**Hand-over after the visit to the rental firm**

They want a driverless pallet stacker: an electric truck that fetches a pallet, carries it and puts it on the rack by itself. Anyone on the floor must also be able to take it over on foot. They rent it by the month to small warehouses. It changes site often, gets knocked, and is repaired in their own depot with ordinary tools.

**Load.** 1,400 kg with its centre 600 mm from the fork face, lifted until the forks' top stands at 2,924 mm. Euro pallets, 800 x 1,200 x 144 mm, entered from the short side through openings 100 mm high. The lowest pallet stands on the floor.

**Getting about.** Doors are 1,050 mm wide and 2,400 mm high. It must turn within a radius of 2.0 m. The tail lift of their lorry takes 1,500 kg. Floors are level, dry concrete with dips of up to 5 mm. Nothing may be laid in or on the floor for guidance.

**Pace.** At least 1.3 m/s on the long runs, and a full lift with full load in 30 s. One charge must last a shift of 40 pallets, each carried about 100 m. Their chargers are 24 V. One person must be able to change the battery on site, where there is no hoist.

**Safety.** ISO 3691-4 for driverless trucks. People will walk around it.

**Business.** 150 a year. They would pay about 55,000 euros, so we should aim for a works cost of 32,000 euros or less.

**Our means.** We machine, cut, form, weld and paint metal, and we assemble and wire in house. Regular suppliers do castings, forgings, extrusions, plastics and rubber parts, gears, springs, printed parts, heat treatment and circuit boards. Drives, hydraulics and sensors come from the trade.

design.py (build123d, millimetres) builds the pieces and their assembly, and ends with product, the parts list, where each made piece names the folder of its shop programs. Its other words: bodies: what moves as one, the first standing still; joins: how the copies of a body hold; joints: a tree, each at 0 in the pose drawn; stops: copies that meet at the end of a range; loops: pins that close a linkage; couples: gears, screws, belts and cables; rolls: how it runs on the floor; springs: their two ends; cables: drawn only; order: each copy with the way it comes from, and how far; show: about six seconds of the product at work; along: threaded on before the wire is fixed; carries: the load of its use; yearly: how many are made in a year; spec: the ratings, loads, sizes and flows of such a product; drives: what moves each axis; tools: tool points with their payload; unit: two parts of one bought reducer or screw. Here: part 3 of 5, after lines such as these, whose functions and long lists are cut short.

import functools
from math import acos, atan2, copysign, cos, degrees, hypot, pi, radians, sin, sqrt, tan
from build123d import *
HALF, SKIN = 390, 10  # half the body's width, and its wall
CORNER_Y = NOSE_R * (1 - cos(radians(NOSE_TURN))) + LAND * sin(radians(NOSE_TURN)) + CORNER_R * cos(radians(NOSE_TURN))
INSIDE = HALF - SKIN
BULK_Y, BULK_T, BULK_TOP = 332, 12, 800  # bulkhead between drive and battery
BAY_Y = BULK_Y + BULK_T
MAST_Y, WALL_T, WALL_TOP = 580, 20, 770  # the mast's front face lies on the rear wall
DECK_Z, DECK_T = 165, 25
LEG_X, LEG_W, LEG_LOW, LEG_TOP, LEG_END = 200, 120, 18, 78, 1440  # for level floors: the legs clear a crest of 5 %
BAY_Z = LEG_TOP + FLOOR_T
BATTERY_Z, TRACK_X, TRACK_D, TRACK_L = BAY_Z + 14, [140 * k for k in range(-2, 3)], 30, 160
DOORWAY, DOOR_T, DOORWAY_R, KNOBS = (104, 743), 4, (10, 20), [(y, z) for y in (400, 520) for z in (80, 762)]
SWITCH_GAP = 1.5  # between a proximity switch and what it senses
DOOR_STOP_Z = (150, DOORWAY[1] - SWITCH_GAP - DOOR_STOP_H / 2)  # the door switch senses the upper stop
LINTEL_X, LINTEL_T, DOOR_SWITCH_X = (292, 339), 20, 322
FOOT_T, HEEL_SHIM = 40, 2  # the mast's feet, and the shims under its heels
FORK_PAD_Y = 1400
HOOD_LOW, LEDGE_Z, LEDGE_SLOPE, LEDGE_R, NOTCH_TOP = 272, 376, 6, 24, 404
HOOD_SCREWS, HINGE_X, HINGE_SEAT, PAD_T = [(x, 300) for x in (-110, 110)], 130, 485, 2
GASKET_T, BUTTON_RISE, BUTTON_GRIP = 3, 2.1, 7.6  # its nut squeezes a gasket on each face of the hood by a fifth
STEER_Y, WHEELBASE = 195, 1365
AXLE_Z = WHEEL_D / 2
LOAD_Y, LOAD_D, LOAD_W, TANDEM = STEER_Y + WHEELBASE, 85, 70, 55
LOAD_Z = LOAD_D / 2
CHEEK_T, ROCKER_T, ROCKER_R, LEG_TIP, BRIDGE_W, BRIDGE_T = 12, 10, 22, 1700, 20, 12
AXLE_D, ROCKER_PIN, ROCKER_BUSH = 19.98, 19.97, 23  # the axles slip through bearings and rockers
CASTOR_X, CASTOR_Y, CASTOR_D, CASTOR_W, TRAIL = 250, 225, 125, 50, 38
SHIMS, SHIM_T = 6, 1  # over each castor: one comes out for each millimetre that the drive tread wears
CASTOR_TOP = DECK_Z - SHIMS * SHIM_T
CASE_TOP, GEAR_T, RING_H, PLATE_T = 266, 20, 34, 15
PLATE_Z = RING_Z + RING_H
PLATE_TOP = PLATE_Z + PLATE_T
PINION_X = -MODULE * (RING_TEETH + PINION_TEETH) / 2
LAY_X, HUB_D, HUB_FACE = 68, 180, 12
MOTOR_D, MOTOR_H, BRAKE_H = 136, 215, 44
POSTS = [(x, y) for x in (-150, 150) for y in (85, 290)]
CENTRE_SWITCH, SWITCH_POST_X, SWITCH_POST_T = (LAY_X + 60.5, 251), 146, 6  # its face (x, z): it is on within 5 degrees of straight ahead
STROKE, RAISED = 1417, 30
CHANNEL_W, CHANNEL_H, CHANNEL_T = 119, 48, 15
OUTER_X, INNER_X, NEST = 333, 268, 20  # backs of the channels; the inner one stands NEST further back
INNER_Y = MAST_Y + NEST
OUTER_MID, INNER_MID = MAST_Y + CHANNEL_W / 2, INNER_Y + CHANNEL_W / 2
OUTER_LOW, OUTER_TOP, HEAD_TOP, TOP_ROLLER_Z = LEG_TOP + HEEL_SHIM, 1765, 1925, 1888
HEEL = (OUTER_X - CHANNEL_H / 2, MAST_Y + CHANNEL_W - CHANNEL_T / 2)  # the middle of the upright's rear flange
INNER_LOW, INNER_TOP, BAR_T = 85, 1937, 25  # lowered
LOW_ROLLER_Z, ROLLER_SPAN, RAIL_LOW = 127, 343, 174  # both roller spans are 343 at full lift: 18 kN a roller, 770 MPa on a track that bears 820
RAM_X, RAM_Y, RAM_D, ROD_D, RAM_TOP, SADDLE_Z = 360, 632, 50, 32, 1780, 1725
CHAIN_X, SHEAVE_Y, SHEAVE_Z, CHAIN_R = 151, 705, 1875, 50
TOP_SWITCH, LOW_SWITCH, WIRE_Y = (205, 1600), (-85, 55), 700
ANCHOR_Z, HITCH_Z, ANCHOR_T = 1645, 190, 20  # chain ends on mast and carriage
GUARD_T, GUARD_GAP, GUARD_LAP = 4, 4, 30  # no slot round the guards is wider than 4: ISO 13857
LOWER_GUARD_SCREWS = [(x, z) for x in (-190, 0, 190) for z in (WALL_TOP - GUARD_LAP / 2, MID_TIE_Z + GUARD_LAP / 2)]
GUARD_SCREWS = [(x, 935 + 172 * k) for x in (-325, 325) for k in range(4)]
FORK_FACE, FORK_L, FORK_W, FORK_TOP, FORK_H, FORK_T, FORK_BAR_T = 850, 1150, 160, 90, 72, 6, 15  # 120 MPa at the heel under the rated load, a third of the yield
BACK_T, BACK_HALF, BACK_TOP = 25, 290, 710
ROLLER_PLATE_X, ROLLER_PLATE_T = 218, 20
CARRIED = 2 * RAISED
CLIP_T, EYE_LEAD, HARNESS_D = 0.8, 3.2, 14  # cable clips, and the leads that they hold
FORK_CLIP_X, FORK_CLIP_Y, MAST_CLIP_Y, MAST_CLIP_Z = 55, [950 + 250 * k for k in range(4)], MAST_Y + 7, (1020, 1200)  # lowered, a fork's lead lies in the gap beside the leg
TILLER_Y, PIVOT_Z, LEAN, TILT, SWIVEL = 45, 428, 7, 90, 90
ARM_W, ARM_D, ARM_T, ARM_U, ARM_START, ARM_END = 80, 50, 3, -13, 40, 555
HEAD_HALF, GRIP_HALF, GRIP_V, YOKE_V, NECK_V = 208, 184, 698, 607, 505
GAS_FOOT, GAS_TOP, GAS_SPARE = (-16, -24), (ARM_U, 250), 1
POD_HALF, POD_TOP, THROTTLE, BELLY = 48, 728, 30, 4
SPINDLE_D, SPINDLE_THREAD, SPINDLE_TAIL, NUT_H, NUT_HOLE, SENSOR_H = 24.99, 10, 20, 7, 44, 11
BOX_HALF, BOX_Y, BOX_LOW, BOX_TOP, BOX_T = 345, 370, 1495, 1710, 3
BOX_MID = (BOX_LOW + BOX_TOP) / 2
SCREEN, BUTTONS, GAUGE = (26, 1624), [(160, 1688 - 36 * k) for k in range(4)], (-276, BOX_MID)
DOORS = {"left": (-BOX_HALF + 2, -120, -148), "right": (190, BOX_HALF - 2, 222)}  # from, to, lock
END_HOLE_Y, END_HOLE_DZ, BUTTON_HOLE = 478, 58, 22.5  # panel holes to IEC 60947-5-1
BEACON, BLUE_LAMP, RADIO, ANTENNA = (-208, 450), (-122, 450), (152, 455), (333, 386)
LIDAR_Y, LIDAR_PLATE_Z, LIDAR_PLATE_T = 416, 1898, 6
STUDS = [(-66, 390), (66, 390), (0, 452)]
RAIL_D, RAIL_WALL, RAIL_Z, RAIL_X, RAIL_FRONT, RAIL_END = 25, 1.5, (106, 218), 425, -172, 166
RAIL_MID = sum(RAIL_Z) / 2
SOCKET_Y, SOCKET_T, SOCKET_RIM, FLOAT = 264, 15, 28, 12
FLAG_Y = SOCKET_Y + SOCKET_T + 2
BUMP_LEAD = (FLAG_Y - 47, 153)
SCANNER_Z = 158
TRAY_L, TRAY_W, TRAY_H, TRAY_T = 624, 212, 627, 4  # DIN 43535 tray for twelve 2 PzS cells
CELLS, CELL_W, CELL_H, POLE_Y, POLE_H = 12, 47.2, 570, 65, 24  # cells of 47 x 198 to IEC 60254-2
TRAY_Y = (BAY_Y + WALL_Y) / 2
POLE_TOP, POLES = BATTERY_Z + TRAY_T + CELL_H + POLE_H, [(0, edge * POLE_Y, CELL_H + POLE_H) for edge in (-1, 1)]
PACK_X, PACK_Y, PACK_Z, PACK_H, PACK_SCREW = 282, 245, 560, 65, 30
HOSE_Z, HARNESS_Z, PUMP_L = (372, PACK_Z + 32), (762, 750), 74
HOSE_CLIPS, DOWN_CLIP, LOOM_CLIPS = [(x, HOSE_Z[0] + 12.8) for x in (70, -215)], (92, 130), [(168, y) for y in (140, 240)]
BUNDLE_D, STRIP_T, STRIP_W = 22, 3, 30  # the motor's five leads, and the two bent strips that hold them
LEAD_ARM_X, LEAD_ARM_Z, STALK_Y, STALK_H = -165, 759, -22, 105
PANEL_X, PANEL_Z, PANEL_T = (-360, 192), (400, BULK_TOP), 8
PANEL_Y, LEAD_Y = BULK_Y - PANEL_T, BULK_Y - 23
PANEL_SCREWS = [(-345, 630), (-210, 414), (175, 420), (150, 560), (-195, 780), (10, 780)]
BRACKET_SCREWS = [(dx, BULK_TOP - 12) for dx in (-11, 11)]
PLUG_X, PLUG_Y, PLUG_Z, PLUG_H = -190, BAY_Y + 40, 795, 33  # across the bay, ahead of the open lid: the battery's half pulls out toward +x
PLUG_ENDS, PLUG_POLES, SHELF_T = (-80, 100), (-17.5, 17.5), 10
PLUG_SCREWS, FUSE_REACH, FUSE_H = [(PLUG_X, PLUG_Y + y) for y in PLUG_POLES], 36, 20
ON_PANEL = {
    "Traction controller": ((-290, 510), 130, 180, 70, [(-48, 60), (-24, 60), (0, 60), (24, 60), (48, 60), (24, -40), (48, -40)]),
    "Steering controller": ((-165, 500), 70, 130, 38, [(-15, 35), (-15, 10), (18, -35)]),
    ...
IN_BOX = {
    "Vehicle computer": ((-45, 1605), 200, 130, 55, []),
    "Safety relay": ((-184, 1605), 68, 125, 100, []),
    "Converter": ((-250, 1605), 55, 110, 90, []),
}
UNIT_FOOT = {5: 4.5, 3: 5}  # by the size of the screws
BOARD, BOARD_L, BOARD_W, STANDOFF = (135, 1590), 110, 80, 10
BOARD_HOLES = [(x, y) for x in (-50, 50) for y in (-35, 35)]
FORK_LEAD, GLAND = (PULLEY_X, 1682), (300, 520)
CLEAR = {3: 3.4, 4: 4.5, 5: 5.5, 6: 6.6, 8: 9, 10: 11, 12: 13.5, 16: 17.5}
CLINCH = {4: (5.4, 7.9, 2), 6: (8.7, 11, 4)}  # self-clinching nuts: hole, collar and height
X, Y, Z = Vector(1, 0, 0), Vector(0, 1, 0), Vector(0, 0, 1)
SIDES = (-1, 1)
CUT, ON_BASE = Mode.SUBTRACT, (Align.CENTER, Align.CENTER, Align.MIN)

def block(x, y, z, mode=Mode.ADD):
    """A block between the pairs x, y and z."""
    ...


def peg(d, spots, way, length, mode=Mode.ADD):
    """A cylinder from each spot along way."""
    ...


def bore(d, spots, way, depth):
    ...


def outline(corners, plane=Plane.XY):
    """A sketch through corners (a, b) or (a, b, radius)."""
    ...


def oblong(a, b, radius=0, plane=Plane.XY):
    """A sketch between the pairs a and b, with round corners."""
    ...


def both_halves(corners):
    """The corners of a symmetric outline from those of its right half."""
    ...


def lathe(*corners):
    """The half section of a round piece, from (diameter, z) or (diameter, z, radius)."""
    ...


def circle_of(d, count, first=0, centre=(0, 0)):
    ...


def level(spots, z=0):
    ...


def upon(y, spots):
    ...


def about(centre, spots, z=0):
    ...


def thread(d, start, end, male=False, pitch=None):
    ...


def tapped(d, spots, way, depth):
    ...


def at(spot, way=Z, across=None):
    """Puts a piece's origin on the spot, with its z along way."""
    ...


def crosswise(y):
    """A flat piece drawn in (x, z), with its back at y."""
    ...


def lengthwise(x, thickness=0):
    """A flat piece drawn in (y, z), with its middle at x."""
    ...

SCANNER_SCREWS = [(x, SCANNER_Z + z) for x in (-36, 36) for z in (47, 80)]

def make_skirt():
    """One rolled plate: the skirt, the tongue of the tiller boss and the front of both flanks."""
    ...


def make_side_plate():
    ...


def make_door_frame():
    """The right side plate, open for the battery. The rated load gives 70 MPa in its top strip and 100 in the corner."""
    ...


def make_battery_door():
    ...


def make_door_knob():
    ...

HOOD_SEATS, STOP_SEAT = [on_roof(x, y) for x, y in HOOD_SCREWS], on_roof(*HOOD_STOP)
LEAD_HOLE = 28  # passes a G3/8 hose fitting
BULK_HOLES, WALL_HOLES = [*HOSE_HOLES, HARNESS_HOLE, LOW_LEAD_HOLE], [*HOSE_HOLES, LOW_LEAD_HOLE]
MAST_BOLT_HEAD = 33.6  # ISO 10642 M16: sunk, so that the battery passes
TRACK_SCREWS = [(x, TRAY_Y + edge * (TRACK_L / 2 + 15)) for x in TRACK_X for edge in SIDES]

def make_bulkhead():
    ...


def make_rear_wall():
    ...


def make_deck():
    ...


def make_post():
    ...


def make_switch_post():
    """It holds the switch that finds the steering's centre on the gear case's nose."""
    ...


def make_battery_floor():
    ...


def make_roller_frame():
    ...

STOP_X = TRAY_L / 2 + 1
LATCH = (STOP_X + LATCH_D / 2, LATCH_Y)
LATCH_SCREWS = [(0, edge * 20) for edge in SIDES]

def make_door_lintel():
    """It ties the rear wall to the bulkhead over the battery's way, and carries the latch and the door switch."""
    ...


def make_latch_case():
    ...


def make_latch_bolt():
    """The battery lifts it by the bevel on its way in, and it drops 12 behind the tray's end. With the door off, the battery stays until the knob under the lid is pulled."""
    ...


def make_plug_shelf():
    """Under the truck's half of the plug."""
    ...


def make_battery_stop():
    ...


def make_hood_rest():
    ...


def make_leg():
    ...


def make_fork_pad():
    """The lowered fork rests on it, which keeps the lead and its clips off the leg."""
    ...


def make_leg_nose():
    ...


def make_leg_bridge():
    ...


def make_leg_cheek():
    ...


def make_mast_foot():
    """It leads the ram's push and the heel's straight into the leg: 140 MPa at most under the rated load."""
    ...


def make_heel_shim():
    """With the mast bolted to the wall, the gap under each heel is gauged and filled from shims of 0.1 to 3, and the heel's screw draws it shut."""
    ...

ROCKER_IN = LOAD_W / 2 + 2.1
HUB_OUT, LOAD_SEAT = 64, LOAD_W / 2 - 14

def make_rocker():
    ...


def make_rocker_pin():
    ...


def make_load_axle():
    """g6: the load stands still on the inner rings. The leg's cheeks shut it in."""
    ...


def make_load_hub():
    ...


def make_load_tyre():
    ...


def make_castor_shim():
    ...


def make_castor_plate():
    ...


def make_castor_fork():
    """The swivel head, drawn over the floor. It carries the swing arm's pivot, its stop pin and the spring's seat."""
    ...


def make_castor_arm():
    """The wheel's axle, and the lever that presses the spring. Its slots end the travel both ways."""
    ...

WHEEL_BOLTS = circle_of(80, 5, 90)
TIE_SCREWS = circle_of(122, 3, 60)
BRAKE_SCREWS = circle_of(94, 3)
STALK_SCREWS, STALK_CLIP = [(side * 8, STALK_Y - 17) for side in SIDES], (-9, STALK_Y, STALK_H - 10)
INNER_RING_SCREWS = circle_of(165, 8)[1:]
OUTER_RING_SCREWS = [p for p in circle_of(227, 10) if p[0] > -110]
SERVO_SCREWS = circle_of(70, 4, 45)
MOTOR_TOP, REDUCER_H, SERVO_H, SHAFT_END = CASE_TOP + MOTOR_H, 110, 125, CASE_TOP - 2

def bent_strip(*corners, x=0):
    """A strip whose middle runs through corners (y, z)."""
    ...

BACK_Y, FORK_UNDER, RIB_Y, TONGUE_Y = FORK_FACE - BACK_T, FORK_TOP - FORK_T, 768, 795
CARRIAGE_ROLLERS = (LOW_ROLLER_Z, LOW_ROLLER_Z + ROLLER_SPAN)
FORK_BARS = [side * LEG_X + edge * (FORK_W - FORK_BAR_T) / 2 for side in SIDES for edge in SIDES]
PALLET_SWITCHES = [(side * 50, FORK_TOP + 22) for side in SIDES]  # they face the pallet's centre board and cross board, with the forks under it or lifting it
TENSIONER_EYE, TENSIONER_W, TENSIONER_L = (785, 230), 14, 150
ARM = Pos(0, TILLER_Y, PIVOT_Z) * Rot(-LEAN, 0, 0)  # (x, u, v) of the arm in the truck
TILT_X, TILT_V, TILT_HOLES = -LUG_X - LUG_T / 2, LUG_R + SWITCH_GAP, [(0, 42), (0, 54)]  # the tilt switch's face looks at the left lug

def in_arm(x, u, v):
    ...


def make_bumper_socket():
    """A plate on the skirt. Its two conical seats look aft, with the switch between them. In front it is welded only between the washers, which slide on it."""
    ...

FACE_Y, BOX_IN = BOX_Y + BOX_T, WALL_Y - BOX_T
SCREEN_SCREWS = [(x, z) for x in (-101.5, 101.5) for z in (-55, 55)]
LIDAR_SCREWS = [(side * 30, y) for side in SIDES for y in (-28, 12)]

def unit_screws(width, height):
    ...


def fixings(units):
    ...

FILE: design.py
def make_lidar_plate():
    with BuildPart() as part:
        extrude(oblong((-82, 82), (LIDAR_Y - 48, LIDAR_Y + 54), 12), LIDAR_PLATE_T)
        bore(CLEAR[8], level(STUDS), Z, LIDAR_PLATE_T)
        bore(CLEAR[6], about((0, LIDAR_Y), LIDAR_SCREWS), Z, LIDAR_PLATE_T)
    return part.part


def make_lidar_foot():
    with BuildPart() as part:
        extrude(oblong((-44, 44), (-42, 24), 8), 18)
        bore(6, level(LIDAR_SCREWS), Z, 13)
    return part.part


def make_lidar_body():
    with BuildPart() as part:
        extrude(oblong((-52, 52), (-52, 52), 24, Plane.XY.offset(18)), 120)
        fillet(part.faces().filter_by(Plane.XY).edges(), 7)
        extrude(oblong((-28, 28), (88, 104), 3, Plane.XZ.offset(52)), 1.5, dir=Y, mode=CUT)  # status window
        peg(10, [(0, -52, 76)], -Y, 1.5)
        for side in SIDES:
            peg(14, [(side * 50, 20, 34)], X * side, 12)  # M12 sockets
    return part.part


def make_lidar_head():
    with BuildPart() as part:
        revolve(lathe((0, 138), (102, 138), (100, 148, 6), (64, 168), (56, 168), (56, 210, 4), (0, 210)), Axis.Z)
    return part.part


def make_screen_bezel():
    with BuildPart() as part:
        extrude(oblong((-107, 107), (-75, 75), 6), 8)
        chamfer(part.faces().sort_by(Axis.Z)[-1].edges(), 1.5)
        extrude(oblong((-95, 95), (-66, 66), 3), -36)
        extrude(oblong((-70, 70), (-52, 52), 0, Plane.XY.offset(5)), 3, mode=CUT)
        bore(4, level(SCREEN_SCREWS), Z, 6.5)
    return part.part


def make_screen_glass():
    with BuildPart() as part:
        extrude(oblong((-70, 70), (-52, 52), 0, Plane.XY.offset(5)), 1.5)
    return part.part


def panel_part(head, behind=34, through=0, d=22):
    """A fitting for a hole in a panel: its head from the panel's face outward, its threaded stem behind."""
    with BuildPart() as part:
        revolve(lathe((through, -behind), (d, -behind), (d, 0), *head), Axis.Z)
    return part.part


def make_button():
    return panel_part([(29, 0), (29, 8, 1.5), (22, 8), (22, 11, 2), (0, 11)])


def make_key_switch():
    with BuildPart() as part:
        add(panel_part([(29, 0), (29, 8, 1.5), (0, 8)]))
        extrude(oblong((-10, 10), (5, 26), 3, Plane.XZ), 1.5, both=True)  # the key
    return part.part


def make_stop_button():
    return panel_part([(30, 0), (30, 10), (20, 12), (20, 24), (56, 24, 2), (56, 34, 5), (30, 41, 30), (0, 41)], 44)


def make_side_lamp():
    return panel_part([(50, 0), (50, 20, 3), (40, 34, 12), (0, 36)])


def make_beacon():
    return panel_part([(70, 0), (70, 10), (66, 12), (62, 60, 16), (0, 62)], 20)


def make_blue_lamp():
    return panel_part([(52, 0), (52, 40, 6), (0, 40)], 20)


def make_lock():
    return panel_part([(28, 0), (26, 5, 1.5), (12, 5), (12, 12, 2), (0, 12)], 20)


def make_gland(d, lead, behind):
    return panel_part([(d + 8, 0), (d + 8, 6), (d + 4, 6), (d + 4, d + 2, 4), (lead, d + 2)], behind, lead, d)


def make_grommet(lead, hole, wall):
    """Its groove lies between z = -wall and 0."""
    with BuildPart() as part:
        revolve(lathe((lead, -wall - 2), (hole - 1, -wall - 2), (hole + 1.6, -wall - 0.5), (hole + 1.6, -wall), (hole, -wall), (hole, 0), (hole + 4, 0), (hole + 4, 2, 1), (lead, 2)), Axis.Z)
    return part.part


def clip_loop(lead):
    """Where a clip holds its lead: beside its screw, and above its seat."""
    return lead / 2 + CLIP_T + 5, lead / 2 + CLIP_T


def make_clip(lead):
    x, z = clip_loop(lead)
    with BuildPart() as part:
        block((-5, x), (-5, 5), (0, CLIP_T))
        peg(2 * z - 0.1, [(x, -5, z)], Y, 10)
        bore(lead, [(x, -5, z)], Y, 10)
        bore(CLEAR[4], [(0, 0, 0)], Z, CLIP_T)
    return part.part


def make_gauge():
    with BuildPart() as part:
        extrude(oblong((-24, 24), (-15, 15), 4), 5)
        peg(22, [(0, 0, 0)], -Z, 30)
    return part.part


def make_radio():
    with BuildPart() as part:
        extrude(oblong((-28, 28), (-18, 18), 5), 86)
        peg(22, [(0, 0, 0)], -Z, 20)
    return part.part


def make_antenna():
    return panel_part([(16, 0), (16, 6), (10, 9), (8, 26, 3), (0, 26)], 10, d=6)


def make_panel_nut(d=22, flats=27, high=5):
    with BuildPart() as part:
        hexagon(flats, (0, high))
        bore(d, [(0, 0, 0)], Z, high)
    return part.part


def make_lock_cam():
    with BuildPart() as part:
        add(make_panel_nut())
        block((12, 32), (-6, 6), (BOX_T, 5))
    return part.part


def make_interface_board():
    with BuildPart() as part:
        extrude(oblong((-BOARD_L / 2, BOARD_L / 2), (-BOARD_W / 2, BOARD_W / 2)), 1.6)
        bore(3.2, level(BOARD_HOLES), Z, 1.6)
    return part.part


def make_tray_end():
    with BuildPart() as part:
        extrude(outline(both_halves([(TRAY_W / 2, 0), (TRAY_W / 2, TRAY_H, 15)])), TRAY_T)
        bore(28, [(side * 55, TRAY_H - 30, 0) for side in SIDES], Z, TRAY_T)  # lifting eyes
    return part.part


def make_tray_side():
    with BuildPart() as part:
        extrude(oblong((TRAY_T - TRAY_L / 2, TRAY_L / 2 - TRAY_T), (0, CELL_H + 10)), TRAY_T)
    return part.part


def make_tray_bottom():
    with BuildPart() as part:
        extrude(oblong((TRAY_T - TRAY_L / 2, TRAY_L / 2 - TRAY_T), (TRAY_T - TRAY_W / 2, TRAY_W / 2 - TRAY_T)), TRAY_T)
    return part.part


def make_cell():
    with BuildPart() as part:
        extrude(oblong((-23.5, 23.5), (-99, 99), 4), CELL_H)
        peg(24, POLES, -Z, POLE_H)
        bore(10, POLES, -Z, 20)
        peg(32, [(0, 0, CELL_H)], Z, 18)  # filler cap
    return part.part


def make_battery_fuse():
    """A cube fuse on a bar, with the bolt that holds it on the plus pole."""
    with BuildPart() as part:
        extrude(oblong((-11, 11), (-FUSE_REACH - 11, 12), 3), 3)
        extrude(oblong((-11, 11), (-FUSE_REACH - 11, 11 - FUSE_REACH), 3), FUSE_H)
        add(make_screw("ISO4017", 10, 20).moved(Pos(0, 0, 3)))
    return part.part


def make_battery_plug():
    with BuildPart() as part:
        extrude(oblong(PLUG_ENDS, (-35, 35), 4), PLUG_H)
        bore(CLEAR[6], [(0, y, 0) for y in PLUG_POLES], Z, PLUG_H)
    return part.part


FLANGE_SCREWS, PUMP_SCREWS, VALVE_AT, GAUGE_PORT = circle_of(133, 4, 45), [(side * 24, 0) for side in SIDES], (-60, 10, 32), (-60, -35, 32)
TANK_WAYS = [X.rotate(Axis.Z, 45 + 90 * k) for k in range(4)]
TANK_SCREWS = [(way * 56 - Z * 6, -way) for way in TANK_WAYS]
BLOCK_BACK, PORT_Y, ELBOW_Y = BULK_Y - PACK_Y, 51, 46


def make_valve_block():
    z, elbow = HOSE_Z[1] - PACK_Z, RAM_X - PACK_X
    with BuildPart() as part:
        block((-60, 60), (-60, BLOCK_BACK), (0, PACK_H))
        revolve(lathe((96, 0), (106, 0), (106, -11), (104, -12), (96, -12)), Axis.Z)  # the tank's spigot; its O-ring is left out
        peg(24, [(30, -60, z)], -Y, 14)  # relief valve
        peg(22, [(-60, PORT_Y, z)], -X, 8)  # two ports G3/8, one with an elbow
        block((60, elbow + 8), (ELBOW_Y - 10, ELBOW_Y + 10), (z - 10, z + 10))
        bore(10, [(side * PACK_SCREW, BLOCK_BACK, PACK_H / 2) for side in SIDES], -Y, 22)
        bore(6, level(FLANGE_SCREWS, PACK_H), -Z, 15)
        bore(8, level(PUMP_SCREWS), Z, 20)
        bore(20, [VALVE_AT], X, 22)
        bore(14, [GAUGE_PORT], X, 14)
        for spot, way in TANK_SCREWS:
            bore(5, [spot], way, 9)
    return part.part


def make_oil_tank():
    with BuildPart() as part:
        revolve(lathe((0, -335), (160, -335, 20), (160, -14, 12), (112, -14), (112, 0), (106, 0), (106, -17), (154, -17, 9), (154, -332, 17), (0, -332)), Axis.Z)
        for spot, way in TANK_SCREWS:
            bore(CLEAR[5], [spot], way, 4)
    return part.part


def make_gear_pump():
    with BuildPart() as part:
        extrude(oblong((-34, 34), (-28, 28), 14), -PUMP_L)
        revolve(lathe((0, -PUMP_L), (16, -PUMP_L), (16, -290), (30, -290), (30, -315), (0, -315)), Axis.Z)  # suction pipe and strainer
        bore(CLEAR[8], level(PUMP_SCREWS), -Z, PUMP_L)
    return part.part


PUMP_POSTS = [(0, y, PACK_H + 187) for y in (0, -30)]


def make_pump_motor():
    with BuildPart() as part:
        revolve(lathe((0, PACK_H), (114, PACK_H), (114, PACK_H + 175, 8), (0, PACK_H + 175)), Axis.Z)
        extrude(oblong((-57, 57), (-57, 57), 10, Plane.XY.offset(PACK_H)), 8)
        bore(CLEAR[6], level(FLANGE_SCREWS, PACK_H), Z, 8)
        peg(10, PUMP_POSTS, -Z, 12)
    return part.part


def make_lowering_valve():
    with BuildPart() as part:
        peg(20, [(0, 0, 0)], -Z, 20)
        hexagon(27, (0, 10))
        peg(16, [(0, 0, 0)], Z, 68)
        peg(38, [(0, 0, 12)], Z, 48)
    return part.part


def make_pressure_sensor():
    with BuildPart() as part:
        peg(14, [(0, 0, 0)], -Z, 12)
        hexagon(22, (0, 10))
        peg(20, [(0, 0, 0)], Z, 42)
    return part.part


ARM_FIXINGS, ARM_CLIP = [(LEAD_ARM_X + side * 8, LEAD_ARM_Z + 26) for side in SIDES], (LEAD_ARM_X, STEER_Y - 27, LEAD_ARM_Z)
BRACKET_FIXINGS = [(x + dx, z) for x, _ in HOOD_SCREWS for dx, z in BRACKET_SCREWS] + ARM_FIXINGS

def make_lead_arm():
    """It reaches from the power panel, and grips the motor's leads at the fixed end of their arch."""
    t = STRIP_T / 2
    with BuildPart() as part:
        add(bent_strip((ARM_CLIP[1] - 10, LEAD_ARM_Z - t), (PANEL_Y - t, LEAD_ARM_Z - t), (PANEL_Y - t, LEAD_ARM_Z + 35), x=LEAD_ARM_X))
        bore(CLEAR[5], upon(PANEL_Y, ARM_FIXINGS), -Y, STRIP_T)
        bore(4, [ARM_CLIP], -Z, STRIP_T)
    return part.part


def make_power_panel():
    with BuildPart() as part:
        extrude(oblong(PANEL_X, PANEL_Z, 10), PANEL_T)
        bore(CLEAR[8], level(PANEL_SCREWS), Z, PANEL_T)
        bore(5, level(fixings(ON_PANEL) + BRACKET_FIXINGS), Z, PANEL_T)
    return part.part


def make_unit(width, height, depth, terminals, screw):
    """An electric unit on its foot, with its terminal posts."""
    a, b = (width / 2 - 12, height / 2) if height < 70 else (width / 2, height / 2 - 12)
    with BuildPart() as part:
        extrude(oblong((-width / 2, width / 2), (-height / 2, height / 2), 3), UNIT_FOOT[screw])
        extrude(oblong((-a, a), (-b, b), 4), depth)
        chamfer(part.faces().sort_by(Axis.Z)[-1].edges(), 2)
        if terminals:
            peg(12, level(terminals, depth), Z, 8)
        bore(CLEAR[screw], level(unit_screws(width, height)), Z, UNIT_FOOT[screw])
    return part.part


def make_horn():
    with BuildPart() as part:
        revolve(lathe((0, -10), (8, -10), (8, 0), (30, 0), (56, 8), (56, 24), (90, 28), (90, 36, 3), (30, 42), (0, 42)), Axis.Z)
    return part.part


def make_proximity_switch():
    """Its sensing face is at z = 0."""
    with BuildPart() as part:
        revolve(lathe((0, 0), (12, 0), (12, 42), (10, 43), (10, 50), (0, 50)), Axis.Z)
    return part.part


# ================================================================ standard parts
def make_ring(inside, outside, high):
    with BuildPart() as part:
        revolve(lathe((inside, 0), (outside, 0), (outside, high), (inside, high)), Axis.Z)
    return part.part


def make_circlip(groove, outside, thick, gap):
    with BuildPart() as part:
        add(make_ring(groove, outside, thick))
        block((0, outside), (-gap / 2, gap / 2), (0, thick), CUT)
    return part.part


def hexagon(flats, z):
    extrude(Plane.XY.offset(z[0]) * Face(Wire.make_polygon(circle_of(flats / cos(radians(30)), 6))), z[1] - z[0], dir=Z)


@functools.cache
def make_screw(kind, d, length):
    with BuildPart() as part:
        peg(d, [(0, 0, 0)], -Z, length)
        if kind == "ISO4017":
            flats, high = {8: (13, 5.3), 10: (16, 6.4), 12: (18, 7.5), 16: (24, 10)}[d]
            hexagon(flats, (0, high))
        elif kind == "ISO4762":
            head, key = {3: (5.5, 2.5), 4: (7, 3), 5: (8.5, 4), 6: (10, 5), 8: (13, 6), 10: (16, 8), 12: (18, 10), 16: (24, 14)}[d]
            peg(head, [(0, 0, 0)], Z, d)
            with BuildSketch(Plane.XY.offset(d)):
                RegularPolygon(key / 2, 6, major_radius=False)
            extrude(amount=-0.55 * d, mode=CUT)
        elif kind == "ISO10642":
            head = 2.24 * d if d < 16 else MAST_BOLT_HEAD
            revolve(lathe((0, 0), (head, 0), (d, (d - head) / 2), (0, (d - head) / 2)), Axis.Z)
            with BuildSketch():
                RegularPolygon(0.3 * d, 6, major_radius=False)
            extrude(amount=-0.44 * d, mode=CUT)
        elif kind in ("ISO7380", "TAPPING"):
            head, high = {4: (7.6, 2.2), 4.2: (8, 3.4), 5: (9.5, 2.75), 6: (10.5, 3.3)}[d]
            revolve(lathe((0, 0), (head, 0), (head, 0.15 * high), (0.8 * head, 0.65 * high), (0.42 * head, high), (0, high)), Axis.Z)
    return part.part


@functools.cache
def make_nut(d):
    flats, high = {5: (8, 4.7), 8: (13, 6.8), 16: (24, 14.8)}[d]
    with BuildPart() as part:
        hexagon(flats, (0, high))
        bore(d, [(0, 0, 0)], Z, high)
    return part.part


def make_clinch_nut(d):
    hole, collar, high = CLINCH[d]
    with BuildPart() as part:
        revolve(lathe((d, -0.9), (hole, -0.9), (hole, 0), (collar, 0), (collar, high), (d, high)), Axis.Z)
    return part.part


def make_lock_nut():
    with BuildPart() as part:
        add(make_nut(5))
        revolve(lathe((5, 4.7), (7.5, 4.7), (6.4, 6.2), (5, 6.2)), Axis.Z)
    return part.part


def make_dowel(d, length):
    with BuildPart() as part:
        Cylinder(d / 2, length, align=ON_BASE)
        chamfer(part.edges().filter_by(GeomType.CIRCLE), min(0.5, d / 10))
    return part.part


def make_key():
    with BuildPart() as part:
        block((6.5, 12.5), (-3, 3), (6, 36))
    return part.part


# ================================================================ what is made, what is bought
RED, BLACK, ZINC, DARK = "#c5321f paint", "#1b1b1d paint", "zinc steel", "blackened steel"
S235, S355, C45, CRMO = "mild steel S235", "structural steel S355", "steel C45", "alloy steel 42CrMo4"
MADE = {
    (S235, RED): ["Skirt", "Side plate", "Battery door", "Bulkhead", "Battery floor", "Door lintel", "Plug shelf", "Fork pad", "Battery stop", "Switch post", "Hood rest", "Deck", "Post", "Bumper socket", "Tiller arm", "Arm cheek", "Tiller stop"],
    (S355, RED): ["Rear wall", "Door frame", "Leg", "Leg cheek", "Leg nose", "Leg bridge", "Mast foot"],
    (S355, BLACK): ["Outer upright left", "Outer upright right", "Mast head", "Mast lug", "Top tie", "Mid tie", "Anchor bracket", "Roller stub", "Low stub", "Inner upright left", "Inner upright right", "Mast rail", "Inner tie",
                    "Top bar", "Sheave ear", "Ram saddle", "Back plate", "Fork bar", "Fork deck", "Fork nose", "Roller plate", "Chain hitch", "Wire tab", "Drive plate", "Tiller lug", "Swivel stop"],
    (CRMO, BLACK): ["Tiller spindle"],
    (S235, BLACK): ["Box shell", "Box floor", "Box end", "Box face", "Door left", "Door right", "Pedestal", "Pedestal cap", "Lidar plate", "Tray end", "Tray side", "Tray bottom"],
    (S235, "#e2b420 paint"): ["Bumper rail", "Bumper post", "Bumper stem"],
    (S355, ZINC): ["Rocker"],
    (S235, ZINC): ["Hood bracket", "Grip bar", "Lead arm", "Lead stalk", "Castor shim", "Heel shim", "Bumper flag"],
    (C45, DARK): ["Rocker pin", "Load axle", "Load hub", "Drive hub", "Sheave", "Sheave pin left", "Sheave pin right", "Pivot pin", "Tiller housing"],
    (CRMO, DARK): ["Ring gear", "Steering pinion"],
    ("phosphor bronze", "bronze"): ["Tiller bush"],
    ("aluminium 5052-H32", "aluminium"): ["Power panel"],
    ("ABS", "#141416 plastic"): ["Hood", "Battery lid"],
    ("PA6-GF30", "#c5321f plastic"): ["Yoke front", "Yoke rear"],
    ("ABS", "#c5321f plastic"): ["Nose cap", "Belly button"],
    ("ABS", "#1b1b1d plastic"): ["Pod front", "Pod rear"],
    ("PA12", RED): ["Butterfly"],
    ("acetal (POM)", "#1b1b1d plastic"): ["Cable pulley", "Bumper cone"],
    ("PC", "clear"): ["Mast guard", "Lower guard"],
    ("spring steel", DARK): ["Bumper spring"],
    ("FR4", "green"): ["Interface board"],
}
SCREWS = {
    "Castor screw": ("ISO4762", 10, 30), "Wheel bolt": ("ISO4017", 12, 35), "Brake screw": ("ISO4762", 5, 55),
    "Encoder screw": ("ISO4762", 3, 8), "Inner ring screw": ("ISO4762", 8, 60), "Outer ring screw": ("ISO4762", 8, 30), "Post screw": ("ISO4762", 12, 35), "Reducer screw": ("ISO4762", 6, 20),
    "Servo screw": ("ISO4762", 5, 20), "Pinion screw": ("ISO4762", 6, 16), "Housing screw": ("ISO4762", 5, 25), "Cap screw": ("ISO4762", 5, 45), "Yoke screw": ("TAPPING", 4.2, 32),
    "Pod screw": ("TAPPING", 4.2, 32), "Bar screw": ("ISO4762", 8, 40), "Rod screw": ("ISO4017", 12, 45), "Saddle screw": ("ISO4762", 8, 70),
    "Guard screw": ("ISO7380", 6, 16), "Wire screw": ("ISO4762", 6, 16), "Photocell screw": ("ISO4762", 4, 16), "Pack screw": ("ISO10642", 10, 30), "Panel screw": ("ISO4762", 8, 20),
    "Unit screw": ("ISO4762", 5, 12), "Box bolt": ("ISO4762", 8, 20), "Box unit screw": ("ISO4762", 3, 8), "Face screw": ("ISO7380", 4, 10), "Screen screw": ("ISO4762", 4, 8),
    "Board screw": ("ISO4762", 3, 6), "Lidar screw": ("ISO7380", 6, 16), "Scanner screw": ("ISO4762", 5, 16), "Hood screw": ("ISO7380", 6, 16), "Hinge screw": ("ISO4762", 5, 12),
    "Lid screw": ("ISO7380", 5, 20), "Set screw": ("ISO4026", 6, 20), "Ram screw": ("ISO4017", 10, 50), "Flange screw": ("ISO4762", 6, 20), "Pump screw": ("ISO4762", 8, 90),
    "Ear screw": ("ISO4026", 6, 16), "Bracket screw": ("ISO4762", 5, 10), "Junction screw": ("ISO4762", 5, 16), "Tank screw": ("ISO4762", 5, 8),
    "Clip screw": ("ISO7380", 4, 6), "Sensor screw": ("ISO4762", 3, 8), "Tilt screw": ("ISO7380", 4, 8), "Plug screw": ("ISO4762", 6, 45), "Tensioner screw": ("ISO4762", 6, 25),
    "Axle screw": ("ISO4026", 5, 12), "Stop screw": ("ISO4026", 10, 35), "Bumper screw": ("ISO4762", 6, 16), "Roller screw": ("ISO7380", 6, 16), "Stalk screw": ("ISO4762", 4, 10),
    "Heel screw": ("ISO4762", 8, 55), "Latch screw": ("ISO4762", 5, 16),
}


def bought(name, finish, grams=None, threads=None, **more):
    return {"bought": name, "finish": finish, **({"grams": grams} if grams else {}), **({"threads": threads} if threads else {}), **more}


def stem(behind, d=22, pitch=1.5):
    return [thread(d, (0, 0, 0), (0, 0, -behind), True, pitch)]


GEARBOX = "wheel gearbox, helical and spiral bevel, 22:1, 400 N m, oil bath, taper roller bearings"
MOTOR = "AC traction motor 24 V 1.5 kW, 5.6 N m at 2750 rpm, 17 N m peak"
BRAKE = "spring-applied disc brake 24 V 25 W, 16 N m"
SLEWING = "four-point slewing ring bearing 143 x 249 x 34, sealed, with centring seats"
REDUCER = "planetary reducer 40:1, size 80, 110 N m, long output shaft in taper rollers: 4 kN radial at 60 from the flange"
SERVO = "servo motor 24 V 400 W, 1.27 N m, 3000 rpm, with multi-turn absolute safety encoder"
RAM = "single-acting hydraulic cylinder 40/32 x 1417, 200 bar, with wiper, seals and hose-burst valve"
# The castors take 2.6 kN of the drive end's 9.2 on the level, and 3.8 at the top of their travel: in a dip of 8 the drive wheel keeps 5.4, and its brake needs 5.1
CASTOR = "sprung stabiliser castor 125 x 50, polyurethane, 600 kg, 1.3 kN at its height, 75 N/mm, travel 8 up and 4 down"
ANGLE_SENSOR, LATCH_UNIT = "Hall angle sensor with magnet rotor, D bore 20, two channels, 24 V", "spring latch with knob, bevelled bolt 12, stroke 16, 20 N, flanged"
SAFETY_SWITCH = "inductive safety switch M12 x 1, 24 V, range 2 mm, two outputs"
LIDAR, SCANNER, TOUCH = "navigation lidar 360 degrees, 24 V 36 W", "safety laser scanner 270 degrees, 24 V 8 W, switched fields", "touchscreen 7 inch, 24 V 8 W"
TAPER, LOAD_BEARING = "taper roller bearing 32005 X, 25 x 47 x 15", "ball bearing 6204-2RS 20 x 47 x 14"
GAS, HINGE, TRACK = "gas spring 22/10, 1100 N, with eyes", "torque hinge 54 wide, 4 N m", "bed roller 30 x 160 in its frame, on ball bearings, 150 kg"
THROTTLE_UNIT, BELLY_SWITCH = "Hall throttle switch 24 V, spring-centred, hollow shaft", "safety push switch 24 V 2 A, two positive-opening contacts, spring return"
GREY, PLASTIC, RUBBER = "#55595e paint", "#1b1b1d plastic", "black rubber"
M22, M12_STEM = [thread(22, (0, 0, 0), (0, 0, 5), pitch=1.5)], [thread(12, (0, 0, 0), (0, 0, 42), True, 1)]
BOUGHT = {
    "Gear case": bought(GEARBOX, GREY, 13000, tapped(8, level(INNER_RING_SCREWS, CASE_TOP), -Z, 22) + tapped(6, level(TIE_SCREWS, CASE_TOP), -Z, 20), material="cast iron"),
    "Output shaft": bought(GEARBOX, "steel", 3200, tapped(12, level(WHEEL_BOLTS, HUB_FACE), Z, 24)),
    "Lay shaft": bought(GEARBOX, "steel", 1200), "Input pinion": bought(GEARBOX, "steel", 90),
    "Wheel bearing": bought(GEARBOX, "steel", 170), "Lay bearing": bought(GEARBOX, "steel", 55),
    "Traction stator": bought(MOTOR, "aluminium", 11500, tapped(5, level(BRAKE_SCREWS, MOTOR_TOP), -Z, 14)), "Traction rotor": bought(MOTOR, "steel", 6200),
    "Motor screw": bought("motor tie bolt M6 x 220, socket head", DARK, 52, [thread(6, (0, 0, -196), (0, 0, -220), True)]),
    "Brake magnet": bought(BRAKE, ZINC, 2200, tapped(3, [(side * 23, 0, BRAKE_H) for side in SIDES], -Z, 9) + tapped(4, level(STALK_SCREWS, BRAKE_H), -Z, 9)), "Brake disc": bought(BRAKE, "#6b4a2b paint", 150),
    "Speed encoder": bought("safety encoder 64 pulses, PL e, hollow shaft 10: two independent outputs, each with A, B and their inverses", PLASTIC, 80),
    "Drive tyre": bought("bonded polyurethane tread 230 x 75", "#b8742a plastic", 2000, material="polyurethane"),
    "Slewing inner ring": bought(SLEWING, "steel", 3300), "Slewing outer ring": bought(SLEWING, "steel", 4300, tapped(8, level(OUTER_RING_SCREWS, RING_H), -Z, 20)),
    "Reducer case": bought(REDUCER, "aluminium", 1500, tapped(5, level(SERVO_SCREWS, REDUCER_H), -Z, 14)),
    "Reducer carrier": bought(REDUCER, "steel", 1100, tapped(6, [(0, 0, SHAFT_END - PLATE_TOP)], Z, 20)), "Reducer sun": bought(REDUCER, "steel", 130),
    "Servo stator": bought(SERVO, BLACK, 1000), "Servo rotor": bought(SERVO, "steel", 500), "Steering encoder": bought(SERVO, "#a02020 plastic", 120),
    "Pinion key": bought("parallel key DIN 6885 6 x 6 x 30", "steel"), "Pinion washer": bought("shaft end washer 6.6 x 28 x 3", ZINC),
    "Load tyre": bought("bonded polyurethane tread 85 x 70", "#b8742a plastic", 250, material="polyurethane"),
    "Load inner ring": bought(LOAD_BEARING, "steel", 35), "Load outer ring": bought(LOAD_BEARING, "steel", 70), "Load washer": bought("support washer DIN 988 20 x 28 x 2", "steel"),
    "Load spacer": bought("bearing spacer 20 x 28 x 42", "steel"), "Rocker bush": bought("wrapped bush 20 x 23 x 10, steel-backed PTFE", "bronze", 8),
    "Castor plate": bought(CASTOR, ZINC, 700), "Castor fork": bought(CASTOR, ZINC, 1500), "Castor arm": bought(CASTOR, ZINC, 780), "Castor spring": bought(CASTOR, DARK, 130),
    "Castor wheel": bought(CASTOR, "#b8742a plastic", 1700, material="polyurethane"),
    "Mast roller": bought("combined roller bearing 88.4 x 45, sealed, side roller set by an eccentric", "steel", 1150),
    "Sheave inner ring": bought("ball bearing 6305-2RS 25 x 62 x 17", "steel", 70), "Sheave outer ring": bought("ball bearing 6305-2RS 25 x 62 x 17", "steel", 160),
    "Sheave spacer": bought("spacer ring 25 x 35 x 6", "steel"), "Sheave washer": bought("support washer DIN 988 25 x 35 x 2", "steel"), "Sheave shim": bought("shim DIN 988 25 x 35 x 1", "steel"),
    "Clip shim": bought("shim pack DIN 988 25 x 35 x 2", "steel"), "Pivot shim": bought("shim pack DIN 988 16 x 22 x 2", "steel"),
    "Circlip 25": bought("circlip DIN 471 25 x 1.2", DARK, flexible=True), "Circlip 16": bought("circlip DIN 471 16 x 1", DARK, flexible=True),
    "Chain anchor": bought("leaf chain anchor M16 for BL544", DARK, 260, [thread(16, (0, 0, 25), (0, 0, -50), True)]), "Anchor nut": {"bought": "ISO4032 M16"},
    "Mast bolt": bought("countersunk socket screw ISO 10642, 16 x 40, class 10.9", DARK, 78, [thread(16, (0, 0, -9), (0, 0, -40), True)]),
    "Ram barrel": bought(RAM, BLACK, 10500, tapped(10, [(0, 0, -15)], Z, 24)), "Ram rod": bought(RAM, "chrome", 11500, tapped(12, [(0, 0, INNER_TOP - LEG_TOP)], -Z, 26)),
    "Ram washer": bought("washer DIN 440 11 x 34 x 3", ZINC),
    "Valve block": bought("power pack manifold with check valve and relief valve 170 bar", "aluminium", 3200,
                          tapped(10, [(side * PACK_SCREW, BLOCK_BACK, PACK_H / 2) for side in SIDES], -Y, 22) + tapped(6, level(FLANGE_SCREWS, PACK_H), -Z, 15) + tapped(8, level(PUMP_SCREWS), Z, 20)
                          + [thread(d, spot, Vector(spot) + X * deep, pitch=1.5) for d, spot, deep in ((20, VALVE_AT, 22), (14, GAUGE_PORT, 14))]
                          + [thread(5, spot + way * 3, spot + way * 8) for spot, way in TANK_SCREWS]),
    "Oil tank": bought("oil tank 6 l with breather, filled with ISO VG 32", "#e8e4d4 plastic", 5200, material="HDPE"),
    "Gear pump": bought("gear pump 3.2 cm3, 9.6 l/min, 200 bar, with suction strainer", "aluminium", 1200), "Pump motor": bought("DC pump motor 24 V 3 kW, 3000 rpm", GREY, 9500),
    "Lowering valve": bought("proportional seat valve cartridge 24 V 20 W", PLASTIC, 450, stem(20, 20)),
    "Pressure sensor": bought("pressure sensor 0 to 250 bar, 0.5 to 4.5 V, M14 x 1.5", "steel", 70, stem(12, 14)),
    "Draw-wire encoder": bought("draw-wire encoder 3 m, redundant, CANopen Safety", "aluminium", 700), "Photocell": bought("fork tip photocell 24 V", "#2458a8 plastic", 40),
    "Proximity switch": bought(SAFETY_SWITCH, "brass", 25, M12_STEM), "Door switch": bought(SAFETY_SWITCH, "brass", 25, M12_STEM),
    "Pallet sensor": bought("diffuse photoelectric sensor M12 x 1, 24 V, range 50 mm", "brass", 25, M12_STEM),
    "Switch nut": bought("lock nut M12 x 1", "brass", 4, [thread(12, (0, 0, 0), (0, 0, 4), pitch=1)]),
    "Fork clip": bought("cable clip 3.2", ZINC, 1), "Harness clip": bought("cable clip 14", ZINC, 3), "Lead clip": bought("cable clip 22", ZINC, 5),
    "Guard washer": {"bought": "ISO7089 M6"},
    "Tiller inner ring": bought(TAPER, "steel", 70), "Tiller outer ring": bought(TAPER, "steel", 40), "Tiller sensor": bought(ANGLE_SENSOR, PLASTIC, 20), "Tiller magnet": bought(ANGLE_SENSOR, PLASTIC, 12),
    "Tilt switch": bought("inductive safety switch 20 x 12 x 60, 24 V, range 3 mm, two outputs", PLASTIC, 35, tapped(4, level(TILT_HOLES), Z, 7)),
    "Belly pin": {"bought": "ISO2338 3x12"}, "Gas foot pin": {"bought": "ISO2338 10x60"}, "Gas top pin": {"bought": "ISO2338 10x80"},
    "Gas spring tube": bought(GAS, BLACK, 260), "Gas spring rod": bought(GAS, "chrome", 110), "Head bush": bought("nylon cable bush 14 x 22", PLASTIC, 4),
    "Grip": bought("rubber grip 20 x 107", RUBBER, 70, material="rubber"),
    "Throttle case": bought(THROTTLE_UNIT, PLASTIC, 70), "Throttle sleeve": bought(THROTTLE_UNIT, PLASTIC, 40),
    "Belly switch": bought(BELLY_SWITCH, PLASTIC, 15), "Belly plunger": bought(BELLY_SWITCH, PLASTIC, 3),
    "Head button": bought("sealed push button 12 mm, 24 V", PLASTIC, 6, stem(14, 12, 0.75)), "Button nut": bought("panel nut M12 x 0.75", "brass", 1, [thread(12, (0, 0, 0), (0, 0, 2), pitch=0.75)]),
    "Housing dowel": {"bought": "ISO2338 5x16"}, "Spindle nut": bought("self-locking shaft nut M25 x 1.5, 38 x 7, with face holes", DARK, 30, [thread(25, (0, 0, -NUT_H), (0, 0, 0), pitch=1.5)]),
    "Bumper washer": bought("washer DIN 440 13.5 x 44 x 4", ZINC),
    "Scanner": bought(SCANNER, "#f0cc14 plastic", 950, tapped(5, [(x, 0, z - SCANNER_Z) for x, z in SCANNER_SCREWS], -Y, 10)), "Scanner window": bought(SCANNER, PLASTIC, 250),
    "Lidar foot": bought(LIDAR, BLACK, 300, tapped(6, level(LIDAR_SCREWS), Z, 13)), "Lidar body": bought(LIDAR, "#1f5fb4 paint", 1600), "Lidar head": bought(LIDAR, "#231d20 plastic", 500),
    "Levelling stud": {"bought": "ROD M8x60"}, "Levelling nut": {"bought": "ISO4032 M8"},
    "Screen bezel": bought(TOUCH, "#27407c plastic", 700, tapped(4, level(SCREEN_SCREWS), Z, 6.5)), "Screen glass": bought(TOUCH, "#eef0f2 plastic", 80),
    "Key switch": bought("key switch 22 mm, off, manual and automatic, six contacts, 24 V 10 A", "chrome", 60, stem(34)),
    "Button": bought("push button 22 mm, 24 V", "#b9bcc0 plastic", 30, stem(34)), "Reset button": bought("lit push button 22 mm, two contacts, 24 V", "#f0cc14 plastic", 30, stem(34)),
    "Stop button": bought("emergency stop button 22 mm, two break contacts", "#c81e14 plastic", 90, stem(44)), "Side lamp": bought("turn signal lamp 22 mm, 24 V 1 W", "#aeb6ae plastic", 60, stem(34)),
    "Beacon": bought("LED beacon with sounder 24 V 3 W", "#b23a1c plastic", 130, stem(20)), "Blue lamp": bought("LED status lamp 24 V 1 W", "#27407c plastic", 60, stem(20)),
    "Gauge": bought("battery charge gauge 24 V", "#bff5c8 plastic", 40, stem(30)), "Radio": bought("wireless LAN client 24 V 3 W", "#35383c plastic", 180, stem(20)),
    "Antenna": bought("stub antenna 2.4 GHz on an M6 stud", PLASTIC, 10, stem(10, 6, 1)), "Antenna nut": {"bought": "ISO4035 M6"},
    "Lock": bought("cam lock 22 mm", "chrome", 50, stem(20)), "Lock cam": bought("cam nut for cam lock 22 mm", ZINC, 15, M22),
    "Lidar grommet": bought("cable grommet 6 x 10 x 4", RUBBER, 1, material="rubber EPDM"), "Fork lead grommet": bought("cable grommet 7 x 14 x 3", RUBBER, 1, material="rubber EPDM"),
    "Bulkhead grommet": bought("slit cable grommet 22 x 28 x 12", RUBBER, 6, material="rubber EPDM"), "Wall grommet": bought("slit cable grommet 22 x 28 x 20", RUBBER, 9, material="rubber EPDM"),
    "Skirt grommet": bought("slit cable grommet 4 x 10 x 10", RUBBER, 1, material="rubber EPDM"),
    "Roof grommet": bought("cable grommet 16 x 22.5 x 3", RUBBER, 2, material="rubber EPDM"), "Gland": bought("cable gland M22 x 1.5", PLASTIC, 15, stem(12)), "Panel nut": bought("panel nut M22 x 1.5", PLASTIC, 4, M22),
    "Fork lead gland": bought("cable gland M16 x 1.5 with strain relief", PLASTIC, 8, stem(8, 16)), "Lead tensioner": bought("cable tensioner: tension spring with eye and clamp, 20 to 40 N, 60 travel", ZINC, 45),
    "Board spacer": bought("spacer M3 x 10, male and female", "brass", 2, [thread(3, (0, 0, 0), (0, 0, -3), True), thread(3, (0, 0, STANDOFF), (0, 0, 3))]),
    "Vehicle computer": bought("vehicle computer 24 V 25 W, isolated CAN and Ethernet", "aluminium", 1600),
    "Safety relay": bought("programmable safety relay 24 V, PL e, with its extension: 32 inputs, encoder port for safe speed and direction, CANopen Safety, 4 two-channel outputs of 2 A, 4 signal outputs", "#f0cc14 plastic", 550),
    "Converter": bought("isolated DC converter 24 V to 24 V, 150 W", GREY, 600),
    "Traction controller": bought("AC motor controller 24 V 250 A, CAN", PLASTIC, 2200), "Steering controller": bought("servo controller 24 V 50 A, CAN, safe position by CANopen Safety", PLASTIC, 400),
    "Pump controller": bought("pump motor controller 24 V 300 A, CAN", PLASTIC, 1700), **{name: bought("contactor 24 V 400 A, with mirror contact", "#d8cfae plastic", 750) for name in ("Main contactor", "Second contactor")},
    "Chassis controller": bought("mobile I/O controller 24 V, CAN: 6 analogue and 10 switch inputs, 4 outputs of 2.5 A with current-controlled PWM", PLASTIC, 250),
    "Pump fuse": bought("strip fuse 200 A in its holder", "#d8cfae plastic", 110), "Traction fuse": bought("strip fuse 150 A in its holder", "#d8cfae plastic", 110),
    "Control fuse": bought("blade fuse 10 A in its holder", "#a02020 plastic", 30), "Steering fuse": bought("blade fuse 40 A in its holder", "#d8641a plastic", 40),
    "Key relay": bought("battery guard relay 24 V 20 A: on by its key input, off under 20.4 V, 0.1 mA at rest", PLASTIC, 60),
    "Latch case": bought(LATCH_UNIT, ZINC, 110), "Latch bolt": bought(LATCH_UNIT, ZINC, 90), "Button gasket": bought("EPDM washer 22 x 32 x 3", RUBBER, 1, material="rubber EPDM"),
    "Battery plug": bought("two-pole battery connector 350 A, a mated pair", "#9a9da0 plastic", 700),
    "Battery fuse": bought("terminal fuse 300 A with its holder and pole bolt M10", "#d8cfae plastic", 110, [thread(10, (0, 0, 0), (0, 0, -17), True)]),
    "Terminal strip": bought("plug-in terminal strip, 26 keyed sockets, 24 V 10 A", "#9a9da0 plastic", 150), "Fork junction": bought("sensor distributor, four M12 sockets, 24 V", PLASTIC, 150),
    "Horn": bought("horn 24 V 1.5 A", "brass", 250, [thread(8, (0, 0, 0), (0, 0, -10), True)]),
    "Cell": bought("lead-acid traction cell 2 V 250 Ah, 2 PzS", "#8d8a86 plastic", 16400, tapped(10, POLES, -Z, 20)), "Cell packer": bought("ribbed PP cell packer 24 x 198 x 570", PLASTIC, 900),
    "Roller frame": bought(TRACK, ZINC, 150), "Battery roller": bought(TRACK, ZINC, 300), "Door knob": bought("star knob 40 with stud M8 x 14", PLASTIC, 30, stem(DOOR_T + SKIN, 8, 1.25)),
    "Hinge leaf": bought(HINGE, DARK, 60), "Hinge strap": bought(HINGE, DARK, 70), "Lid nut": {"bought": "ISO7040 M5"}, "Hood nut": {"bought": "CLINCH M6"}, "Face nut": {"bought": "CLINCH M4"},
    "Rubber washer": bought("EPDM washer 6 x 18 x 2", RUBBER, 1, material="rubber EPDM"),
}


def make_board_spacer():
    with BuildPart() as part:
        hexagon(5.5, (0, STANDOFF))
        peg(3, [(0, 0, 0)], -Z, BOX_T)
        bore(3, [(0, 0, STANDOFF)], -Z, 7)
    return part.part


def make_inner_ring(inside, between, wide):
    return make_ring(inside, between, wide)


def make_outer_ring(between, outside, wide):
    return make_ring(between + 0.1, outside, wide)


def copies(piece, places):
    return [place * piece for place in places]


def screws(name, spots, way, within=Location()):
    """The heads bear at the spots and look along way."""
    return copies(make_screw(*SCREWS[name]), [within * at(spot, way) for spot in spots])


# Where the sub-assemblies stand
DRIVE, STEERING, TILLER = Pos(0, STEER_Y, 0), Pos(PINION_X, STEER_Y, PLATE_TOP), Pos(0, TILLER_Y, PLATE_TOP)
AXLE = DRIVE * at((0, 0, AXLE_Z), X, Y)
BRAKE_TOP = DRIVE * Pos(0, 0, MOTOR_TOP + BRAKE_H)
INNER, CARRIAGE, PUMP = Pos(0, 0, RAISED), Pos(0, 0, CARRIED), Pos(PACK_X, PACK_Y, PACK_Z)
HEAD, LIDAR_AT = ARM * crosswise(ARM_U), Pos(0, LIDAR_Y, LIDAR_PLATE_Z + LIDAR_PLATE_T)
GRIP_AXIS, BELLY_AT = ARM * at((0, ARM_U, GRIP_V), X, Y), ARM * Pos(0, ARM_U, POD_TOP)
GAS_WAY = in_arm(0, *GAS_TOP) - in_arm(0, *GAS_FOOT)
GAS_AT = at(in_arm(0, *GAS_TOP), GAS_WAY, X)
LOAD_WHEELS = [(side * LEG_X, LOAD_Y + dy, LOAD_Z) for side in SIDES for dy in (-TANDEM, TANDEM)]
CASTORS = [(side * CASTOR_X, CASTOR_Y, CASTOR_TOP) for side in SIDES]
SHEAVES = [(side * CHAIN_X, SHEAVE_Y, SHEAVE_Z + RAISED) for side in SIDES]
SOCKETS = [(side, z) for side in SIDES for z in RAIL_Z]
STUBS = [*[at((side * (OUTER_X - CHANNEL_T), INNER_MID, TOP_ROLLER_Z), -X * side) for side in SIDES],
         *[INNER * at((side * (INNER_X + CHANNEL_T), OUTER_MID, LOW_ROLLER_Z), X * side) for side in SIDES],
         *[CARRIAGE * at((side * ROLLER_PLATE_X, INNER_MID, z), X * side) for side in SIDES for z in CARRIAGE_ROLLERS]]
ANCHORS = [*[Pos(side * CHAIN_X, SHEAVE_Y - CHAIN_R, ANCHOR_Z + ANCHOR_T) for side in SIDES], *[CARRIAGE * Pos(side * CHAIN_X, SHEAVE_Y + CHAIN_R, HITCH_Z + ANCHOR_T) for side in SIDES]]
GUARD_SEATS = [at(spot, Y * side) for side, spots in zip(SIDES, (GUARD_SCREWS, LOWER_GUARD_SCREWS)) for spot in upon(MAST_Y + side * GUARD_T, spots)]
CELL_X = [CELL_W * (k - (CELLS - 1) / 2) for k in range(CELLS)]
TENSIONER = CARRIAGE * Pos(FORK_BARS[2] - (FORK_BAR_T + TENSIONER_W) / 2, *TENSIONER_EYE) * Rot(7, 0, 0)
on_front = lambda spot, y=BOX_Y: at((spot[0], y, spot[1]), -Y, X)
on_top = lambda spot: Pos(*spot, BOX_TOP)
on_end = lambda side, up: at((side * BOX_HALF, END_HOLE_Y, BOX_MID + up * END_HOLE_DZ), X * side)
LOCKS = [on_front((lock, BOX_MID), BOX_Y - 2) for *_, lock in DOORS.values()]
LATCH_AT, HOOD_STOP_AT = Pos(*LATCH, DOORWAY[1] + LINTEL_T), Location(STOP_SEAT.offset(BUTTON_RISE))
GLAND_AT = at((*GLAND, BOX_LOW), -Z)
FITTINGS = [*[(on_front(spot), BOX_T) for spot in BUTTONS], (on_front(GAUGE, BOX_Y - 2), 2), *[(on_end(side, up), BOX_T) for up in SIDES for side in SIDES],
            *[(on_top(spot), BOX_T) for spot in (BEACON, BLUE_LAMP, RADIO)], (GLAND_AT, BOX_T), (HOOD_STOP_AT, BUTTON_GRIP)]
SWITCHES = [*[at((side * RAIL_X, FLAG_Y - 1, RAIL_MID), -Y) for side in SIDES], *[at((x, INNER_Y - SWITCH_GAP, z), -Y) for x, z in (LOW_SWITCH, TOP_SWITCH)],
            at((CENTRE_SWITCH[0], STEER_Y, CENTRE_SWITCH[1]), X), *[CARRIAGE * at((x, FORK_FACE, z), -Y) for x, z in PALLET_SWITCHES], Pos(DOOR_SWITCH_X, TRAY_Y, DOORWAY[1])]
SWITCH_NUTS = [*[FLAG_Y - 1 - SOCKET_Y] * 2, *[NEST - SWITCH_GAP - 4] * 2, SWITCH_POST_X + SWITCH_POST_T - CENTRE_SWITCH[0], *[BACK_T] * 2, LINTEL_T]  # how far behind the sensing faces
CLIPS = [*[CARRIAGE * at((side * (LEG_X - FORK_CLIP_X), y, FORK_UNDER), -Z, -X * side) for side in SIDES for y in FORK_CLIP_Y], *[at((OUTER_X, MAST_CLIP_Y, z), X, Y) for z in MAST_CLIP_Z],
         *[at(spot, -Z, X) for spot in level(LOOM_CLIPS, PLATE_Z)], *[at(spot, -Y, -Z) for spot in upon(BULK_Y, HOSE_CLIPS)], at(upon(BULK_Y, [DOWN_CLIP])[0], -Y, X),
         at(ARM_CLIP, Z, Y), BRAKE_TOP * at(STALK_CLIP, Y, X)]

if __name__ == "__main__":
    unit = lambda name: on_front(ON_PANEL[name][0], PANEL_Y) * make_unit(*ON_PANEL[name][1:], 5) if name in ON_PANEL else on_front(IN_BOX[name][0], BOX_IN) * make_unit(*IN_BOX[name][1:], 3)
    assembly = Compound(children=[
        Pos() * make_skirt(),  # Skirt-1
        lengthwise(SKIN / 2 - HALF, SKIN) * make_side_plate(),  # Side plate-1
        lengthwise(HALF - SKIN / 2, SKIN) * make_door_frame(),  # Door frame-1
        lengthwise(HALF + DOOR_T / 2, DOOR_T) * make_battery_door(),  # Battery door-1
        *copies(make_door_knob(), [at((HALF + DOOR_T, y, z), X) for y, z in KNOBS]),  # Door knob
        crosswise(BAY_Y) * make_bulkhead(),  # Bulkhead-1
        crosswise(MAST_Y) * make_rear_wall(),  # Rear wall-1
        Pos(0, 0, DECK_Z) * make_deck(),  # Deck-1
        *copies(make_post(), [Pos(x, y, DECK_Z + DECK_T) for x, y in POSTS]),  # Post
        Pos(0, 0, LEG_TOP) * make_battery_floor(),  # Battery floor-1
        *copies(make_roller_frame(), [Pos(x, TRAY_Y, BAY_Z) for x in TRACK_X]),  # Roller frame
        *copies(make_ring(10.1, TRACK_D, TRACK_L), [at((x, TRAY_Y - TRACK_L / 2, BATTERY_Z - TRACK_D / 2), Y) for x in TRACK_X]),  # Battery roller
        *screws("Roller screw", level(TRACK_SCREWS, BAY_Z + 4), Z),  # Roller screw
        Pos(0, 0, DOORWAY[1]) * make_door_lintel(),  # Door lintel-1
        LATCH_AT * make_latch_case(),  # Latch case-1
        LATCH_AT * make_latch_bolt(),  # Latch bolt-1
        *screws("Latch screw", level(LATCH_SCREWS, 4), Z, LATCH_AT),  # Latch screw
        Pos(0, 0, PLUG_Z - SHELF_T) * make_plug_shelf(),  # Plug shelf-1
        *copies(make_battery_stop(), [at((-STOP_X - 10, TRAY_Y - (HALF - STOP_X) / 2, BAY_Z + 20), Y, X), *[at((STOP_X, TRAY_Y, z), X, Z) for z in DOOR_STOP_Z]]),  # Battery stop

        Pos(0, STEER_Y, CENTRE_SWITCH[1]) * lengthwise(SWITCH_POST_X + SWITCH_POST_T / 2, SWITCH_POST_T) * make_switch_post(),  # Switch post-1
        *copies(make_hood_rest(), [at((side * (INSIDE - 6), CORNER_Y + 10, HOOD_LOW - 10.2), Y, X) for side in SIDES]),  # Hood rest
        *copies(make_grommet(22, LEAD_HOLE, BULK_T), [at(spot, -Y) for spot in upon(BULK_Y, BULK_HOLES)]),  # Bulkhead grommet
        *copies(make_grommet(22, LEAD_HOLE, WALL_T), [at(spot, Y) for spot in upon(MAST_Y, WALL_HOLES)]),  # Wall grommet
        *copies(make_grommet(4, 10, SKIN), [at((side * HALF, *BUMP_LEAD), X * side) for side in SIDES]),  # Skirt grommet
        *copies(make_leg(), [at((side * LEG_X, BAY_Y, (LEG_LOW + LEG_TOP) / 2), Y, X) for side in SIDES]),  # Leg
        *copies(make_leg_cheek(), [lengthwise(side * LEG_X + edge * (LEG_W - CHEEK_T) / 2, CHEEK_T) for side in SIDES for edge in SIDES]),  # Leg cheek
        *copies(make_leg_nose(), [at((side * LEG_X - LEG_W / 2 + CHEEK_T, LEG_TIP - 20, 38), X, Y) for side in SIDES]),  # Leg nose
        *copies(make_leg_bridge(), [at((side * LEG_X - LEG_W / 2 + CHEEK_T, LOAD_Y, LEG_TOP - BRIDGE_T / 2), X, Y) for side in SIDES]),  # Leg bridge
        *copies(make_mast_foot(), [Pos(0, 0, LEG_TOP) * Rot(0, 180, 0), Pos(0, 0, LEG_TOP - FOOT_T)]),  # Mast foot
        *copies(make_heel_shim(), [Pos(side * HEEL[0], HEEL[1], LEG_TOP) for side in SIDES]),  # Heel shim
        *screws("Heel screw", [(side * HEEL[0], HEEL[1], LEG_TOP - FOOT_T) for side in SIDES], -Z),  # Heel screw
        *copies(make_fork_pad(), [Pos(side * LEG_X, FORK_PAD_Y, LEG_TOP) for side in SIDES]),  # Fork pad
        *copies(make_bumper_socket(), [at((side * RAIL_X, SOCKET_Y + SOCKET_T, RAIL_MID), -Y, X * side) for side in SIDES]),  # Bumper socket

        *copies(make_rocker(), [Pos(0, LOAD_Y, LOAD_Z) * lengthwise(side * LEG_X + edge * (ROCKER_IN + ROCKER_T / 2), ROCKER_T) for side in SIDES for edge in SIDES]),  # Rocker
        *copies(make_ring(20, ROCKER_BUSH + 0.04, ROCKER_T), [at((side * LEG_X + edge * ROCKER_IN, LOAD_Y, LOAD_Z), X * edge) for side in SIDES for edge in SIDES]),  # Rocker bush
        *copies(make_rocker_pin(), [at((side * LEG_X, LOAD_Y, LOAD_Z), X) for side in SIDES]),  # Rocker pin
        *screws("Set screw", [(side * LEG_X + edge * (LEG_W - CHEEK_T) / 2, LOAD_Y, LOAD_Z + 29.98) for side in SIDES for edge in SIDES], Z),  # Set screw
        *copies(make_load_axle(), [at(spot, X) for spot in LOAD_WHEELS]),  # Load axle
        *copies(make_load_hub(), [at(spot, X) for spot in LOAD_WHEELS]),  # Load hub
        *copies(make_load_tyre(), [at(spot, X) for spot in LOAD_WHEELS]),  # Load tyre
        *copies(make_inner_ring(20, 28.6, 14), [at(spot, X * edge) * Pos(0, 0, LOAD_SEAT) for spot in LOAD_WHEELS for edge in SIDES]),  # Load inner ring
        *copies(make_outer_ring(28.6, 47, 14), [at(spot, X * edge) * Pos(0, 0, LOAD_SEAT) for spot in LOAD_WHEELS for edge in SIDES]),  # Load outer ring
        *copies(make_ring(20.1, 28, 2), [at(spot, X * edge) * Pos(0, 0, LOAD_W / 2) for spot in LOAD_WHEELS for edge in SIDES]),  # Load washer
        *copies(make_ring(20.1, 28, 2 * LOAD_SEAT), [at(spot, X) * Pos(0, 0, -LOAD_SEAT) for spot in LOAD_WHEELS]),  # Load spacer
        *[s for x, y, z in LOAD_WHEELS for way in [Y * copysign(1, y - LOAD_Y)] for s in screws("Axle screw", [Vector(x + edge * (ROCKER_IN + ROCKER_T / 2), y, z) + way * (AXLE_D / 2 + 12) for edge in SIDES], way)],  # Axle screw
        *copies(make_castor_shim(), [Pos(x, y, z + k * SHIM_T) for x, y, z in CASTORS for k in range(SHIMS)]),  # Castor shim
        *copies(make_castor_plate(), [Pos(spot) for spot in CASTORS]),  # Castor plate
        *copies(make_castor_fork(), [Pos(x, y) for x, y, _ in CASTORS]),  # Castor fork
        *copies(make_castor_arm(), [Pos(x, y) for x, y, _ in CASTORS]),  # Castor arm
